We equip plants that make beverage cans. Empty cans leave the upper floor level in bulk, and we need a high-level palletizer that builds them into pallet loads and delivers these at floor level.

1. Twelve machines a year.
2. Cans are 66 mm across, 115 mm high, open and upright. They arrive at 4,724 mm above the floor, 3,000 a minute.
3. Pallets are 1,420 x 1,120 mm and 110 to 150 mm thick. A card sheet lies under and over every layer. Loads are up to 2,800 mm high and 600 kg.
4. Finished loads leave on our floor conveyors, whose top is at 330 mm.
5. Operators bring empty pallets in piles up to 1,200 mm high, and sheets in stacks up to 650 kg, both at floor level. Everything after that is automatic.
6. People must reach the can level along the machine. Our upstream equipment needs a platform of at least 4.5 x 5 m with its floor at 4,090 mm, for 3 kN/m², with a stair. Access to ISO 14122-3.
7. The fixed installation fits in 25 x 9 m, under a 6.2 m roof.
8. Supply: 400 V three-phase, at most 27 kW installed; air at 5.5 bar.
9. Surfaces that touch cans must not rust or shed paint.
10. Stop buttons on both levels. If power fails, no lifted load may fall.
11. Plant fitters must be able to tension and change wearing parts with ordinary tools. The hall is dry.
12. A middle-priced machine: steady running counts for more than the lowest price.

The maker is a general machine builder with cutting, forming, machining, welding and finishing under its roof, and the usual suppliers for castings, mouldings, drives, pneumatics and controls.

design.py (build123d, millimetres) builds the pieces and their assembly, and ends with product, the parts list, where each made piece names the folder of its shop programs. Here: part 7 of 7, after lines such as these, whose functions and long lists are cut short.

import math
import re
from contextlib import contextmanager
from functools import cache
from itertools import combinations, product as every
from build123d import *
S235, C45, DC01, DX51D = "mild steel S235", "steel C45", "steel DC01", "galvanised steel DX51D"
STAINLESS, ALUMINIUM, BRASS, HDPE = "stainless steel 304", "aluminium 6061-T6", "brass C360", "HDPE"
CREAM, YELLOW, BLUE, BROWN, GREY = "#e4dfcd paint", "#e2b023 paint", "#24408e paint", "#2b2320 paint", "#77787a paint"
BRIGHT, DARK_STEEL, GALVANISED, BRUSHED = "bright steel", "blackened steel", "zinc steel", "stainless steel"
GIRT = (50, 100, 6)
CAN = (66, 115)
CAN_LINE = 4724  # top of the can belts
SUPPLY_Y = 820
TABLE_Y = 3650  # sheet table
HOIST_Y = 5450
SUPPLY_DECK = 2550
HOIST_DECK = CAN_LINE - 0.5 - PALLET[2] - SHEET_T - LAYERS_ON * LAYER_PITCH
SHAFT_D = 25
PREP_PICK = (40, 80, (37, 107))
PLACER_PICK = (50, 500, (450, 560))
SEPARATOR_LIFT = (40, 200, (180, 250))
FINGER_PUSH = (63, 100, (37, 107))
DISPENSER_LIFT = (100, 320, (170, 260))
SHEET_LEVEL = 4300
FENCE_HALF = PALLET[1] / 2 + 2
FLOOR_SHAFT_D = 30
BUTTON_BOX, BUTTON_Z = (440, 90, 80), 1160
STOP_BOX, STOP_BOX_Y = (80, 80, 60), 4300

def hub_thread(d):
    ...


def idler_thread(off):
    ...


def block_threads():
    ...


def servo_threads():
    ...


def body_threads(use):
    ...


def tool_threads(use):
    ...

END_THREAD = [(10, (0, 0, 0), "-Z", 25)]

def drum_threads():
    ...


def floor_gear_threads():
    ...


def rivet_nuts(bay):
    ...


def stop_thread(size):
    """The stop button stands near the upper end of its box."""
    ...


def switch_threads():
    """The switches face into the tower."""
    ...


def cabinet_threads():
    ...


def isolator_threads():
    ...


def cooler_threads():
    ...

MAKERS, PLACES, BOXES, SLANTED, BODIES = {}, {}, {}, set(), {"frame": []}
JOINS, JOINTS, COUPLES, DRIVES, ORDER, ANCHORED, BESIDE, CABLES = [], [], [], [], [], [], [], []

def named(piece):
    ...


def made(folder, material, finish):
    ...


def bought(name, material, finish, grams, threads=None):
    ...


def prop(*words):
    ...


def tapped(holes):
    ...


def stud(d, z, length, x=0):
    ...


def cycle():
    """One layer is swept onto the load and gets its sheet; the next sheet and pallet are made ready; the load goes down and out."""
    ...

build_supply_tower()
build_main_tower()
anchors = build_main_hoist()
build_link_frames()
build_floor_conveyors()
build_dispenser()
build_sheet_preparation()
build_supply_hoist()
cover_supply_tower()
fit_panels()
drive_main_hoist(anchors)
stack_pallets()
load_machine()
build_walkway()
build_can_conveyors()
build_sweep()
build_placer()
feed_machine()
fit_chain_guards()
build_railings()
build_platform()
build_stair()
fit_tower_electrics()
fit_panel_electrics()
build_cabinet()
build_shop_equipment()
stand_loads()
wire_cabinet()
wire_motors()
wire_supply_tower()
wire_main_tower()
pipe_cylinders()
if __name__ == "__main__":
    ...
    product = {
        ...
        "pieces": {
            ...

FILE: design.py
            "Long rail": bought("profile rail size 25, 3304 long, with two carriage blocks", "bearing steel", "ground steel", 10560),
            "Long rail block": bought("profile rail size 25, 3304 long, with two carriage blocks", "bearing steel", "ground steel", 510, tapped(block_threads())),
            "Short rail": bought("profile rail size 25, 2274 long, with two carriage blocks", "bearing steel", "ground steel", 7260),
            "Short rail block": bought("profile rail size 25, 2274 long, with two carriage blocks", "bearing steel", "ground steel", 510, tapped(block_threads())),
            "Sled plate": made("sled_plate", S235, CREAM),
            "Belt clamp": bought("toothed clamp for timing belt 8M x 30", "aluminium", "anodised aluminium", 260),
            "Drive pulley": bought("timing pulley 8M, 40 teeth, 30 belt, bore 25, keyway 8", "aluminium", "anodised aluminium", 800, tapped(hub_thread(SHAFT_D))),
            "Idler pulley stud": bought("idler pulley 8M, 40 teeth, with ball bearings and eccentric M16 stud", "steel C45", BRIGHT, 420, idler_thread(GIRT[0] / 2)),
            "Idler pulley": bought("idler pulley 8M, 40 teeth, with ball bearings and eccentric M16 stud", "aluminium", "anodised aluminium", 750),
            "Long timing belt": bought("timing belt 8M, 8 mm pitch, 30 wide, steel cords, 8080 long", "rubber CR", "black rubber", 1600),
            "Short timing belt": bought("timing belt 8M, 8 mm pitch, 30 wide, steel cords, 6320 long", "rubber CR", "black rubber", 1250),
            "Prep shaft": made("prep_shaft", C45, BRIGHT),
            "Placer shaft": made("placer_shaft", C45, BRIGHT),
            "Sweep shaft": made("sweep_shaft", C45, BRIGHT),
            "Drop shaft": made("drop_shaft", C45, BRIGHT),
            "Prep servo": bought("servo motor 0.75 kW, 2.4 N m, 3000 rpm, absolute encoder, on right-angle gearbox 10:1", "aluminium", "#202225 paint", 7000, tapped(servo_threads())),
            "Prep servo output": bought("servo motor 0.75 kW, 2.4 N m, 3000 rpm, absolute encoder, on right-angle gearbox 10:1", "steel", BRIGHT, 1400),
            "Braked servo": bought("servo motor 1.5 kW, 4.8 N m, 3000 rpm, 8 N m brake, absolute encoder, on right-angle gearbox 10:1", "aluminium", "#202225 paint", 10500, tapped(servo_threads())),
            "Braked servo output": bought("servo motor 1.5 kW, 4.8 N m, 3000 rpm, 8 N m brake, absolute encoder, on right-angle gearbox 10:1", "steel", BRIGHT, 1400),
            "Sweep servo": bought("servo motor 2 kW, 6.4 N m, 3000 rpm, absolute encoder, on right-angle gearbox 10:1", "aluminium", "#202225 paint", 11000, tapped(servo_threads())),
            "Sweep servo output": bought("servo motor 2 kW, 6.4 N m, 3000 rpm, absolute encoder, on right-angle gearbox 10:1", "steel", BRIGHT, 1400),
            "Belt guard": made("belt_guard", S235, CREAM),
            "Guard stay": made("guard_stay", S235, CREAM),
            "Prep cylinder": bought("guided air cylinder 40 x 80, reed switches, pilot check valve", "aluminium", "anodised aluminium", 1700, tapped(body_threads(PREP_PICK))),
            "Prep cylinder rods": bought("guided air cylinder 40 x 80, reed switches, pilot check valve", "steel", "chrome", 1100, tapped(tool_threads(PREP_PICK))),
            "Placer cylinder": bought("guided air cylinder 50 x 500, reed switches, pilot check valve", "aluminium", "anodised aluminium", 8500, tapped(body_threads(PLACER_PICK))),
            "Placer cylinder rods": bought("guided air cylinder 50 x 500, reed switches, pilot check valve", "steel", "chrome", 4900, tapped(tool_threads(PLACER_PICK))),
            "Prep mount": made("prep_mount", S235, CREAM),
            "Placer mount": made("placer_mount", S235, CREAM),
            "Prep cheek": made("prep_cheek", S235, CREAM),
            "Prep bridge": made("prep_bridge", S235, CREAM),
            "Placer leg": made("placer_leg", S235, CREAM),
            "Placer bridge": made("placer_bridge", S235, CREAM),
            "Prep cup frame": made("prep_cup_frame", ALUMINIUM, "anodised aluminium"),
            "Placer cup frame": made("placer_cup_frame", ALUMINIUM, "anodised aluminium"),
            "Suction cup": bought("bellows suction cup 60 mm, polyurethane, on a sprung M12 stem, 95 N", "rubber", "#2f6fd0 rubber", 70, stud(12, 0, 8)),
            "Venturi": bought("venturi vacuum generator with 24 V valve, vacuum switch and eight outlets", "aluminium", "black plastic", 250),
            "Table top": made("table_top", S235, CREAM),
            "Table beam": made("table_beam", S235, CREAM),
            "Table leg": made("table_leg", S235, CREAM),
            "Small foot": made("small_foot", S235, CREAM),
            "Small pad": made("small_pad", S235, CREAM),
            "Squaring stop": made("squaring_stop", S235, CREAM),
            "Sweep cheek": made("sweep_cheek", S235, CREAM),
            "Bush plate": made("bush_plate", S235, CREAM),
            "Rack pad": made("rack_pad", BRASS, "brass"),
            "Sweep tie": made("sweep_tie", S235, CREAM),
            "Drop drive plate": made("drop_drive_plate", S235, CREAM),
            "Drop bush": bought("flanged linear ball bush LMK20L, sealed", "bearing steel 100Cr6", BRIGHT, 260),
            "Drop rod": bought("hardened linear shaft 20 x 330 with stop collar, end tapped M10", "bearing steel 100Cr6", "chrome", 850, tapped(END_THREAD)),
            "Drop rack": bought("steel rack module 2, 20 x 20 x 380, end tapped M10", "steel C45", DARK_STEEL, 1050, tapped(END_THREAD)),
            "Drop pinion": bought("spur gear module 2, 30 teeth, bore 25, keyway 8", "steel C45", DARK_STEEL, 800, tapped(hub_thread(SHAFT_D))),
            "Fence bar": made("fence_bar", STAINLESS, BRUSHED),
            "Sweep blade": made("sweep_blade", STAINLESS, BRUSHED),
            "Can guide lug": made("can_guide_lug", S235, CREAM),
            "Hoist can guide": made("hoist_can_guide", STAINLESS, BRUSHED),
            "Sheet stop": made("sheet_stop", STAINLESS, BRUSHED),
            "Conveyor side": made("conveyor_side", S235, CREAM),
            "Bed bar": made("bed_bar", S235, CREAM),
            "Strip carrier": made("strip_carrier", S235, CREAM),
            "Conveyor leg": made("conveyor_leg", S235, CREAM),
            "Wear strip": made("wear_strip", HDPE, "white plastic"),
            "Drum motor axle": bought("drum motor 138 x 1138 with sprocket rings, 1.1 kW, 55 rpm, 400 V, IP66, encoder", "stainless steel 304", BRUSHED, 13000, tapped(drum_threads())),
            "Drum motor shell": bought("drum motor 138 x 1138 with sprocket rings, 1.1 kW, 55 rpm, 400 V, IP66, encoder", "stainless steel 304", "#2a62a8 plastic", 25000),
            "Tail drum axle": bought("idler drum 138 x 1138 with sprocket rings and sealed bearings", "stainless steel 304", BRUSHED, 11000, tapped(drum_threads())),
            "Tail drum shell": bought("idler drum 138 x 1138 with sprocket rings and sealed bearings", "stainless steel 304", "#2a62a8 plastic", 12000),
            "Mat top chain": bought("modular mat-top chain, 12.7 pitch, 1120 wide, 9660 long", "acetal (POM)", "#7d8791 plastic", 76000),
            "Can guide": made("can_guide", STAINLESS, BRUSHED),
            "Nose arm": made("nose_arm", S235, CREAM),
            "Nose bar": made("nose_bar", S235, CREAM),
            "Transfer plate": made("transfer_plate", STAINLESS, BRUSHED),
            "Transfer lip": made("transfer_lip", STAINLESS, BRUSHED),
            "Dead plate skin": made("dead_plate_skin", STAINLESS, BRUSHED),
            "Return bar": made("return_bar", STAINLESS, BRUSHED),
            "Dead plate": made("dead_plate", S235, CREAM),
            "Separator cylinder": bought("guided air cylinder 40 x 200, reed switches, pilot check valve", "aluminium", "anodised aluminium", 3000, tapped(body_threads(SEPARATOR_LIFT))),
            "Separator cylinder rods": bought("guided air cylinder 40 x 200, reed switches, pilot check valve", "steel", "chrome", 1700, tapped(tool_threads(SEPARATOR_LIFT))),
            "Separator bar": made("separator_bar", STAINLESS, BRUSHED),
            "Separator comb": made("separator_comb", STAINLESS, BRUSHED),
            "Floor side": made("floor_side", S235, GREY),
            "Floor foot": made("floor_foot", S235, GREY),
            "Floor tie": made("floor_tie", S235, GREY),
            "Chain track": made("chain_track", S235, GREY),
            "Floor shaft": made("floor_shaft", C45, BRIGHT),
            "Floor sprocket": bought("sprocket 12B-1, 19 teeth, bore 30, keyway 8", "steel C45", DARK_STEEL, 1700, tapped(hub_thread(FLOOR_SHAFT_D))),
            "Floor chain": bought("conveyor chain 12B-1, 150 pitches", "steel", DARK_STEEL, 3400),
            "Floor gearmotor": bought("worm geared motor with hollow shaft, size 63, 0.75 kW, 1400 rpm, 30:1, 400 V, with encoder", "aluminium", "#2f5f9e paint", 14500, tapped(floor_gear_threads())),
            "Floor gearmotor output": bought("worm geared motor with hollow shaft, size 63, 0.75 kW, 1400 rpm, 30:1, 400 V, with encoder", "steel", BRIGHT, 1300),
            "Portal foot": made("portal_foot", S235, CREAM),
            "Portal pad": made("portal_pad", S235, CREAM),
            "Portal beam": made("portal_beam", S235, CREAM),
            "Lift mount": made("lift_mount", S235, CREAM),
            "Stack guide": made("stack_guide", S235, CREAM),
            "Lift cylinder": bought("guided air cylinder 100 x 320, three reed switches, pilot check valves", "aluminium", "#a31f24 paint", 17500, tapped(body_threads(DISPENSER_LIFT))),
            "Lift cylinder rods": bought("guided air cylinder 100 x 320, three reed switches, pilot check valves", "steel", "chrome", 11900, tapped(tool_threads(DISPENSER_LIFT))),
            "Yoke pad": made("yoke_pad", S235, BROWN),
            "Yoke beam": made("yoke_beam", S235, BROWN),
            "Yoke leg": made("yoke_leg", S235, BROWN),
            "Finger mount": made("finger_mount", S235, BROWN),
            "Finger cylinder": bought("guided air cylinder 63 x 100, reed switches", "aluminium", "anodised aluminium", 4300, tapped(body_threads(FINGER_PUSH))),
            "Finger cylinder rods": bought("guided air cylinder 63 x 100, reed switches", "steel", "chrome", 3100, tapped(tool_threads(FINGER_PUSH))),
            "Fork bar": made("fork_bar", S235, BROWN),
            "Fork tine": made("fork_tine", S235, BROWN),
            "Column": made("column", S235, CREAM),
            "Column foot": made("column_foot", S235, CREAM),
            "Column head": made("column_head", S235, CREAM),
            "End column head": made("end_column_head", S235, CREAM),
            "Corner pad": made("corner_pad", S235, CREAM),
            "Deck pad": made("deck_pad", S235, CREAM),
            "Knee brace": made("knee_brace", S235, CREAM),
            "Knee head": made("knee_head", S235, CREAM),
            "Short edge beam": made("short_edge_beam", S235, CREAM),
            "Middle edge beam": made("middle_edge_beam", S235, CREAM),
            "Long edge beam": made("long_edge_beam", S235, CREAM),
            "Short inner beam": made("short_inner_beam", S235, CREAM),
            "Middle inner beam": made("middle_inner_beam", S235, CREAM),
            "Long inner beam": made("long_inner_beam", S235, CREAM),
            "Walkway cross beam": made("walkway_cross_beam", S235, CREAM),
            "Mezzanine cross beam": made("mezzanine_cross_beam", S235, CREAM),
            "Mezzanine joist": made("mezzanine_joist", S235, CREAM),
            "Short deck sheet": bought("ribbed steel deck sheet 35 deep, 1.5 thick, 1010 x 1546, with four M8 rivet nuts", DX51D, "#7c8480 zinc steel", 21500, tapped(rivet_nuts(0))),
            "Middle deck sheet": bought("ribbed steel deck sheet 35 deep, 1.5 thick, 1010 x 2726, with four M8 rivet nuts", DX51D, "#7c8480 zinc steel", 38000, tapped(rivet_nuts(1))),
            "Long deck sheet": bought("ribbed steel deck sheet 35 deep, 1.5 thick, 1010 x 2936, with four M8 rivet nuts", DX51D, "#7c8480 zinc steel", 41000, tapped(rivet_nuts(2))),
            "Mezzanine deck sheet": bought("ribbed steel deck sheet 35 deep, 1.5 thick, 1185 x 2936, with four M8 rivet nuts", DX51D, "#7c8480 zinc steel", 48000, tapped(rivet_nuts(3))),
            "Short tread plate": made("short_tread_plate", ALUMINIUM, "aluminium"),
            "Middle tread plate": made("middle_tread_plate", ALUMINIUM, "aluminium"),
            "Long tread plate": made("long_tread_plate", ALUMINIUM, "aluminium"),
            "Mezzanine tread plate": made("mezzanine_tread_plate", ALUMINIUM, "aluminium"),
            "Front chain guard": made("front_chain_guard", DC01, CREAM),
            "Middle chain guard": made("middle_chain_guard", DC01, CREAM),
            "Rear chain guard": made("rear_chain_guard", DC01, CREAM),
            "Reject hopper": bought("polyethylene hopper 900 square, for fallen cans", "HDPE", "black plastic", 9000),
            "Rail post": made("rail_post", S235, YELLOW),
            "Post core": made("post_core", S235, YELLOW),
            "Post pad": made("post_pad", S235, CREAM),
            "Post plug": bought("plastic tube plug 40 x 40", "HDPE", "#e2b023 plastic", 10),
            "Rail hole plug": bought("plastic snap-in plug for a 21.7 hole", "HDPE", "#e2b023 plastic", 2),
            "Handrail": made("handrail", S235, YELLOW),
            "Toe board": made("toe_board", S235, YELLOW),
            "Platform column": made("platform_column", S235, BLUE),
            "Platform foot": made("platform_foot", S235, BLUE),
            "Platform head": made("platform_head", S235, BLUE),
            "Platform cross beam": made("platform_cross_beam", S235, BLUE),
            "Platform side beam": made("platform_side_beam", S235, BLUE),
            "Platform joist": made("platform_joist", S235, BLUE),
            "Platform floor": made("platform_floor", S235, BLUE),
            "Platform post": made("platform_post", S235, BLUE),
            "Platform rail": made("platform_rail", S235, BLUE),
            "Platform front rail": made("platform_front_rail", S235, BLUE),
            "Platform far rail": made("platform_far_rail", S235, BLUE),
            "Platform rear rail": made("platform_rear_rail", S235, BLUE),
            "Platform toe board": made("platform_toe_board", S235, BLUE),
            "Platform front toe board": made("platform_front_toe_board", S235, BLUE),
            "Platform far toe board": made("platform_far_toe_board", S235, BLUE),
            "Platform rear toe board": made("platform_rear_toe_board", S235, BLUE),
            "Walkway cover strip": made("walkway_cover_strip", S235, BLUE),
            "Landing cover strip": made("landing_cover_strip", S235, BLUE),
            "Stair stringer": made("stair_stringer", S235, BLUE),
            "Stair tread": made("stair_tread", S235, BLUE),
            "Landing beam": made("landing_beam", S235, BLUE),
            "Landing plate": made("landing_plate", S235, BLUE),
            "Landing leg": made("landing_leg", S235, BLUE),
            "Stair foot": made("stair_foot", S235, BLUE),
            "Stair post": made("stair_post", S235, BLUE),
            "Stair rail": made("stair_rail", S235, BLUE),
            "Inner stair rail": made("inner_stair_rail", S235, BLUE),
            "Landing rail": made("landing_rail", S235, BLUE),
            "Landing end rail": made("landing_end_rail", S235, BLUE),
            "Landing toe board": made("landing_toe_board", S235, BLUE),
            "Landing end toe board": made("landing_end_toe_board", S235, BLUE),
            "Button station": bought("button station with six lit push buttons, 24 V", "ABS", "#d9d9d2 plastic", 1200, tapped(stop_thread(BUTTON_BOX))),
            "Stop station": bought("enclosure 80 x 80 x 60 for one stop button", "PC", "#e2b023 plastic", 200, tapped(stop_thread(STOP_BOX))),
            "Emergency stop button": bought("emergency stop button, 40 mm red mushroom, twist release, 2 NC", "PC", "red plastic", 60, stud(20, 0, 12)),
            "Reset station": bought("key switch and reset station, 24 V", "ABS", "#d9d9d2 plastic", 400),
            "Low duct": bought("galvanised cable duct 170 x 60, 1240 long, with lid", DX51D, GALVANISED, 5200),
            "High duct": bought("galvanised cable duct 170 x 50, 660 long, with lid", DX51D, GALVANISED, 2600),
            "Curtain sender": bought("safety light curtain sender, type 4, 500 field, 24 V, in a protective column", "aluminium", "#d8c23c paint", 1900),
            "Curtain receiver": bought("safety light curtain receiver, type 4, 500 field, 24 V, two OSSD outputs", "aluminium", "#d8c23c paint", 800),
            "Junction box": bought("junction box 380 x 580 x 250 with remote I/O and glands", "steel", "#bfc1c2 paint", 16000),
            "Hand control panel": bought("hand control panel 1200 x 920 x 250 for the supply hoist, 24 V", "steel", "#27402f paint", 48000, tapped(switch_threads())),
            "Selector switch": bought("selector switch 22 mm, 24 V", "PC", "#e8e8e2 plastic", 30, stud(20, 0, 12)),
            "Guard frame": made("guard_frame", S235, YELLOW),
            "Guard stile": made("guard_stile", S235, YELLOW),
            "Guard screen": made("guard_screen", S235, "#8f8d8a paint"),
            "Guard terminal box": bought("terminal box 570 x 290 x 110 for the guard circuit", "steel", "#6c6a5e paint", 7000),
            "Touch console": bought("touch console 12 inch, 24 V, with emergency stop", "aluminium", "#8e8f8a paint", 6500),
            "Trunking": bought("galvanised cable trunking 70 x 80, 900 long, with lid", DX51D, GALVANISED, 2400),
            "Air service unit": bought("air service unit G1/2: lockable shut-off valve, 24 V dump valve, filter-regulator, gauge", "aluminium", "#c28a2c paint", 3200),
            "Valve island": bought("valve island with six 5/2 and two 5/3 valves, 24 V, fieldbus", "aluminium", "black plastic", 2600),
            "Deck io module": bought("remote I/O module IP67, 24 V, fieldbus", "PBT-GF30", "black plastic", 1100),
            "Front cable tray": bought("galvanised cable tray 120 x 40, 2970 long", DX51D, GALVANISED, 13000),
            "Rear cable tray": bought("galvanised cable tray 120 x 40, 2720 long", DX51D, GALVANISED, 12000),
            "Control bay": bought("baying enclosure 750 x 780 x 2150 on a plinth, IP54, left end, with grommeted entry frames", "steel", "#cfcfc8 paint", 100000, tapped(cabinet_threads() + cooler_threads() + isolator_threads())),
            "Inverter bay": bought("baying enclosure 750 x 780 x 2150 on a plinth, IP54, middle, with grommeted entry frame", "steel", "#cfcfc8 paint", 85000, tapped(cabinet_threads())),
            "Servo bay": bought("baying enclosure 750 x 780 x 2150 on a plinth, IP54, right end, with grommeted entry frame", "steel", "#cfcfc8 paint", 100000, tapped(cabinet_threads())),
            "Mains plug": bought("CEE plug 63 A, 400 V, 3P+N+E", "PA6", "red plastic", 1300),
            "Cabinet door": bought("enclosure door 740 x 2040 with gasket and earth strap", "steel", "#cfcfc8 paint", 27000),
            "Cabinet cooler": bought("enclosure cooling unit 1.5 kW, 400 V", "steel", "#7b7d78 paint", 42000),
            "Control backplate": made("control_backplate", DX51D, GALVANISED),
            "Inverter backplate": made("inverter_backplate", DX51D, GALVANISED),
            "Servo backplate": made("servo_backplate", DX51D, GALVANISED),
            "Main isolator": bought("enclosed main isolator 63 A, 400 V, IP65, with padlockable handle", "PC", "grey plastic", 1400),
            "Main breaker": bought("main circuit breaker 63 A, 400 V, three poles", "PA6-GF30 V0", "grey plastic", 900),
            "Drive breaker": bought("branch circuit breaker 32 A, 400 V, three poles", "PA6-GF30 V0", "grey plastic", 700),
            "Small breaker": bought("branch circuit breaker 16 A, 400 V, three poles", "PA6-GF30 V0", "grey plastic", 700),
            "Earth bar": bought("protective earth bar, ten ways", "brass", "brass", 900),
            "Earth terminal": bought("crimp ring terminal M8 for 16 mm2 earth wire", "copper", "tin", 12),
            "Safety contactor": bought("safety contactor 65 A, 400 V, 24 V coil", "PA6-GF30 V0", "grey plastic", 900),
            "Power supply": bought("power supply 400 V to 24 V, 20 A", "aluminium", "anodised aluminium", 1200),
            "Line controller": bought("PLC with motion control and fieldbus switch, 24 V", "PC-ABS V0", "dark grey plastic", 1500),
            "Safety controller": bought("two-channel safety controller, 24 V", "PC-ABS V0", "#e2b023 plastic", 900),
            "Hoist inverter": bought("hoist inverter 7.5 kW, 400 V, 17 A, with brake output, braking resistor and safe torque off", "PC-ABS V0", "dark grey plastic", 6500),
            "Conveyor inverter": bought("conveyor inverter 1.5 kW, 400 V, 4 A, safe torque off", "PC-ABS V0", "dark grey plastic", 1500),
            "Servo drive": bought("servo drive 2 kW, 400 V, 18 A peak, with brake output and safe torque off", "PC-ABS V0", "dark grey plastic", 3000),
            "Pallet": prop("wooden can pallet 1420 x 1120", "pine", "#744a2a paint", 27000),
            "Short pallet": prop("wooden can pallet 1200 x 1150", "pine", "#744a2a paint", 24000),
            "Can layer": prop("layer of 396 empty cans", "aluminium", "#437f5d paint", 4400),
            "Formed can layer": prop("layer of 396 empty cans, open", "aluminium", "#437f5d paint", 4400),
            "Short can layer": prop("layer of 330 empty cans", "aluminium", "#437f5d paint", 3600),
            "Tier sheet": prop("cardboard tier sheet 1420 x 1120", "card", "#c9ab8c paint", 1100),
            "Short tier sheet": prop("cardboard tier sheet 1200 x 1150", "card", "#dcc3ad paint", 950),
            "Stand post": made("stand_post", S235, BROWN),
            "Stand foot": made("stand_foot", S235, BROWN),
            "Stand cross rail": made("stand_cross_rail", S235, BROWN),
            "Stand side rail": made("stand_side_rail", S235, BROWN),
            "Stand baluster": made("stand_baluster", S235, BROWN),
            "Stand floor": made("stand_floor", S235, BROWN),
            "Rack post": made("rack_post", S235, GREY),
            "Rack cross rail": made("rack_cross_rail", S235, GREY),
            "Rack shelf": made("rack_shelf", S235, GREY),
            "Rack side rail": made("rack_side_rail", S235, GREY),
            "Cable coil": prop("coil of machine cable", "rubber", "black rubber", 9000),
            "Spare side": made("spare_side", S235, CREAM),
            "Spare end": made("spare_end", S235, CREAM),
            "Spare leg": made("spare_leg", S235, CREAM),
            "Spare rung": made("spare_rung", S235, CREAM),
            "Spare foot": made("spare_foot", S235, CREAM),
            "Spare slide bar": made("spare_slide_bar", STAINLESS, BRUSHED),
            "Bolt M8x12": {"bought": "ISO4017 M8x12"},
            "Bolt M8x16": {"bought": "ISO4017 M8x16"},
            "Bolt M10x20": {"bought": "ISO4017 M10x20"},
            "Bolt M10x25": {"bought": "ISO4017 M10x25"},
            "Bolt M12x30": {"bought": "ISO4017 M12x30"},
            "Bolt M12x35": {"bought": "ISO4017 M12x35"},
            "Bolt M12x40": {"bought": "ISO4017 M12x40"},
            "Bolt M14x25": {"bought": "ISO4017 M14x25"},
            "Bolt M16x40": {"bought": "ISO4017 M16x40"},
            "Bolt M16x45": {"bought": "ISO4017 M16x45"},
            "Button screw M6x10": {"bought": "ISO7380 M6x10"},
            "Button screw M8x12": {"bought": "ISO7380 M8x12", "material": STAINLESS, "finish": BRUSHED},  # some end flush beside the cans
            "Button screw M8x16": {"bought": "ISO7380 M8x16"},
            "Button screw M8x30": {"bought": "ISO7380 M8x30"},
            "Cap screw M5x16": {"bought": "ISO4762 M5x16"},
            "Cap screw M6x16": {"bought": "ISO4762 M6x16"},
            "Cap screw M6x20": {"bought": "ISO4762 M6x20"},
            "Cap screw M6x35": {"bought": "ISO4762 M6x35"},
            "Cap screw M6x50": {"bought": "ISO4762 M6x50"},
            "Cap screw M8x20": {"bought": "ISO4762 M8x20"},
            "Cap screw M8x25": {"bought": "ISO4762 M8x25"},
            "Cap screw M10x25": {"bought": "ISO4762 M10x25"},
            "Cap screw M10x80": {"bought": "ISO4762 M10x80"},
            "Set screw M6x6": {"bought": "ISO4026 M6x6"},
            "Set screw M8x16": {"bought": "ISO4026 M8x16"},
            "Sunk screw M6x20": {"bought": "ISO10642 M6x20"},
            "Sunk screw M8x20": {"bought": "ISO10642 M8x20", "material": STAINLESS, "finish": BRUSHED},
            "Sunk screw M12x25": {"bought": "ISO10642 M12x25"},
        },
        "bodies": BODIES,
        "joins": JOINS,  # stainless bars and skins are welded to mild steel with 309L filler
        "joints": JOINTS,
        "couples": COUPLES,
        "drives": DRIVES,  # main hoist, dispenser lift and separator have two motors or cylinders each: one is named, and the rating is that of both
        "tools": [
            {"on": "Hoist deck bar-1", "at": [0, HOIST_Y, HOIST_DECK], "payload_kg": 600},
            {"on": "Supply deck bar-2", "at": [0, SUPPLY_Y, SUPPLY_DECK], "payload_kg": 650},
            {"on": "Sweep blade-2", "at": [0, HOIST_Y + FENCE_HALF, CAN_LINE + CAN[1] / 2], "payload_kg": 6},
            {"on": "Placer cup frame-1", "at": [0, TABLE_Y, SHEET_LEVEL + PLACER_PICK[1]], "payload_kg": 8},
            {"on": "Prep cup frame-1", "at": [0, SUPPLY_Y, SHEET_LEVEL + PREP_PICK[1]], "payload_kg": 8},
        ],
        # 400 V three-phase, 63 A, from the mains plug through the lockable isolator, the main breaker and two safety contactors in series:
        #   32 A breaker: main hoist motors, 2 x 11 A, and supply motor, 5 A; a 17 A inverter each, with its brake output; black 14 mm cable, green encoder cable
        #   16 A breaker: drum motors, 2 x 2.6 A, and floor conveyor motors, 4 x 2 A; a 4 A inverter each; black 10 mm cable with the encoder pair
        #   32 A breaker: sweep, drop, placer and preparation servos, 18 A peak; a servo drive each, with its brake output; orange 12 mm cable, green encoder cable
        #   16 A breaker, ahead of the contactors: cabinet cooler, 2 A, and power supply
        # Earth: from the earth bar a green-yellow wire each to both towers and the walkway; the cores to motors, drives and bays lie inside their cables
        # 24 V, 20 A, from the power supply, with the fieldbus (black 12 mm) and the two stop channels (red 12 mm):
        #   to the junction box: button station, stop button, reset, light curtain, guard box, hand panel, supply end switches, stack eye
        #   to the trunking: near console, valve island, dump valve, pallet eyes, lower hoist switch, deck module (deck stop button, upper hoist switch)
        #   straight from the cabinet: far console, load eye
        #   any stop button or the curtain makes the safety controller drop both contactors and safe torque off; brakes fall and the air is dumped
        # Air, 5.5 bar, from the service unit to the valve island: dispenser lifts (5/3, to stop in mid-stroke), forks, separator, picks and venturis; the shop's hose to it is left off
        # The fence round the floor level, and the gates at the walkway's ends, come with the site and are left off
        "cables": CABLES,
        "order": ORDER,
        "show": cycle(),
        "carries": [{"on": named("Hoist deck bar"), "newtons": 5900}, {"on": named("Supply deck bar"), "newtons": 6400}],
        "spec": {"grams": 1000 * (15000 + 5100), "volts": 400, "watts": 27000},
        "stands": False,
        "mounted": ANCHORED,  # the anchors in these feet and plinths are left off
        "beside": BESIDE,  # two finished loads, a rack and a table: they are large, and stand free on the floor
    }
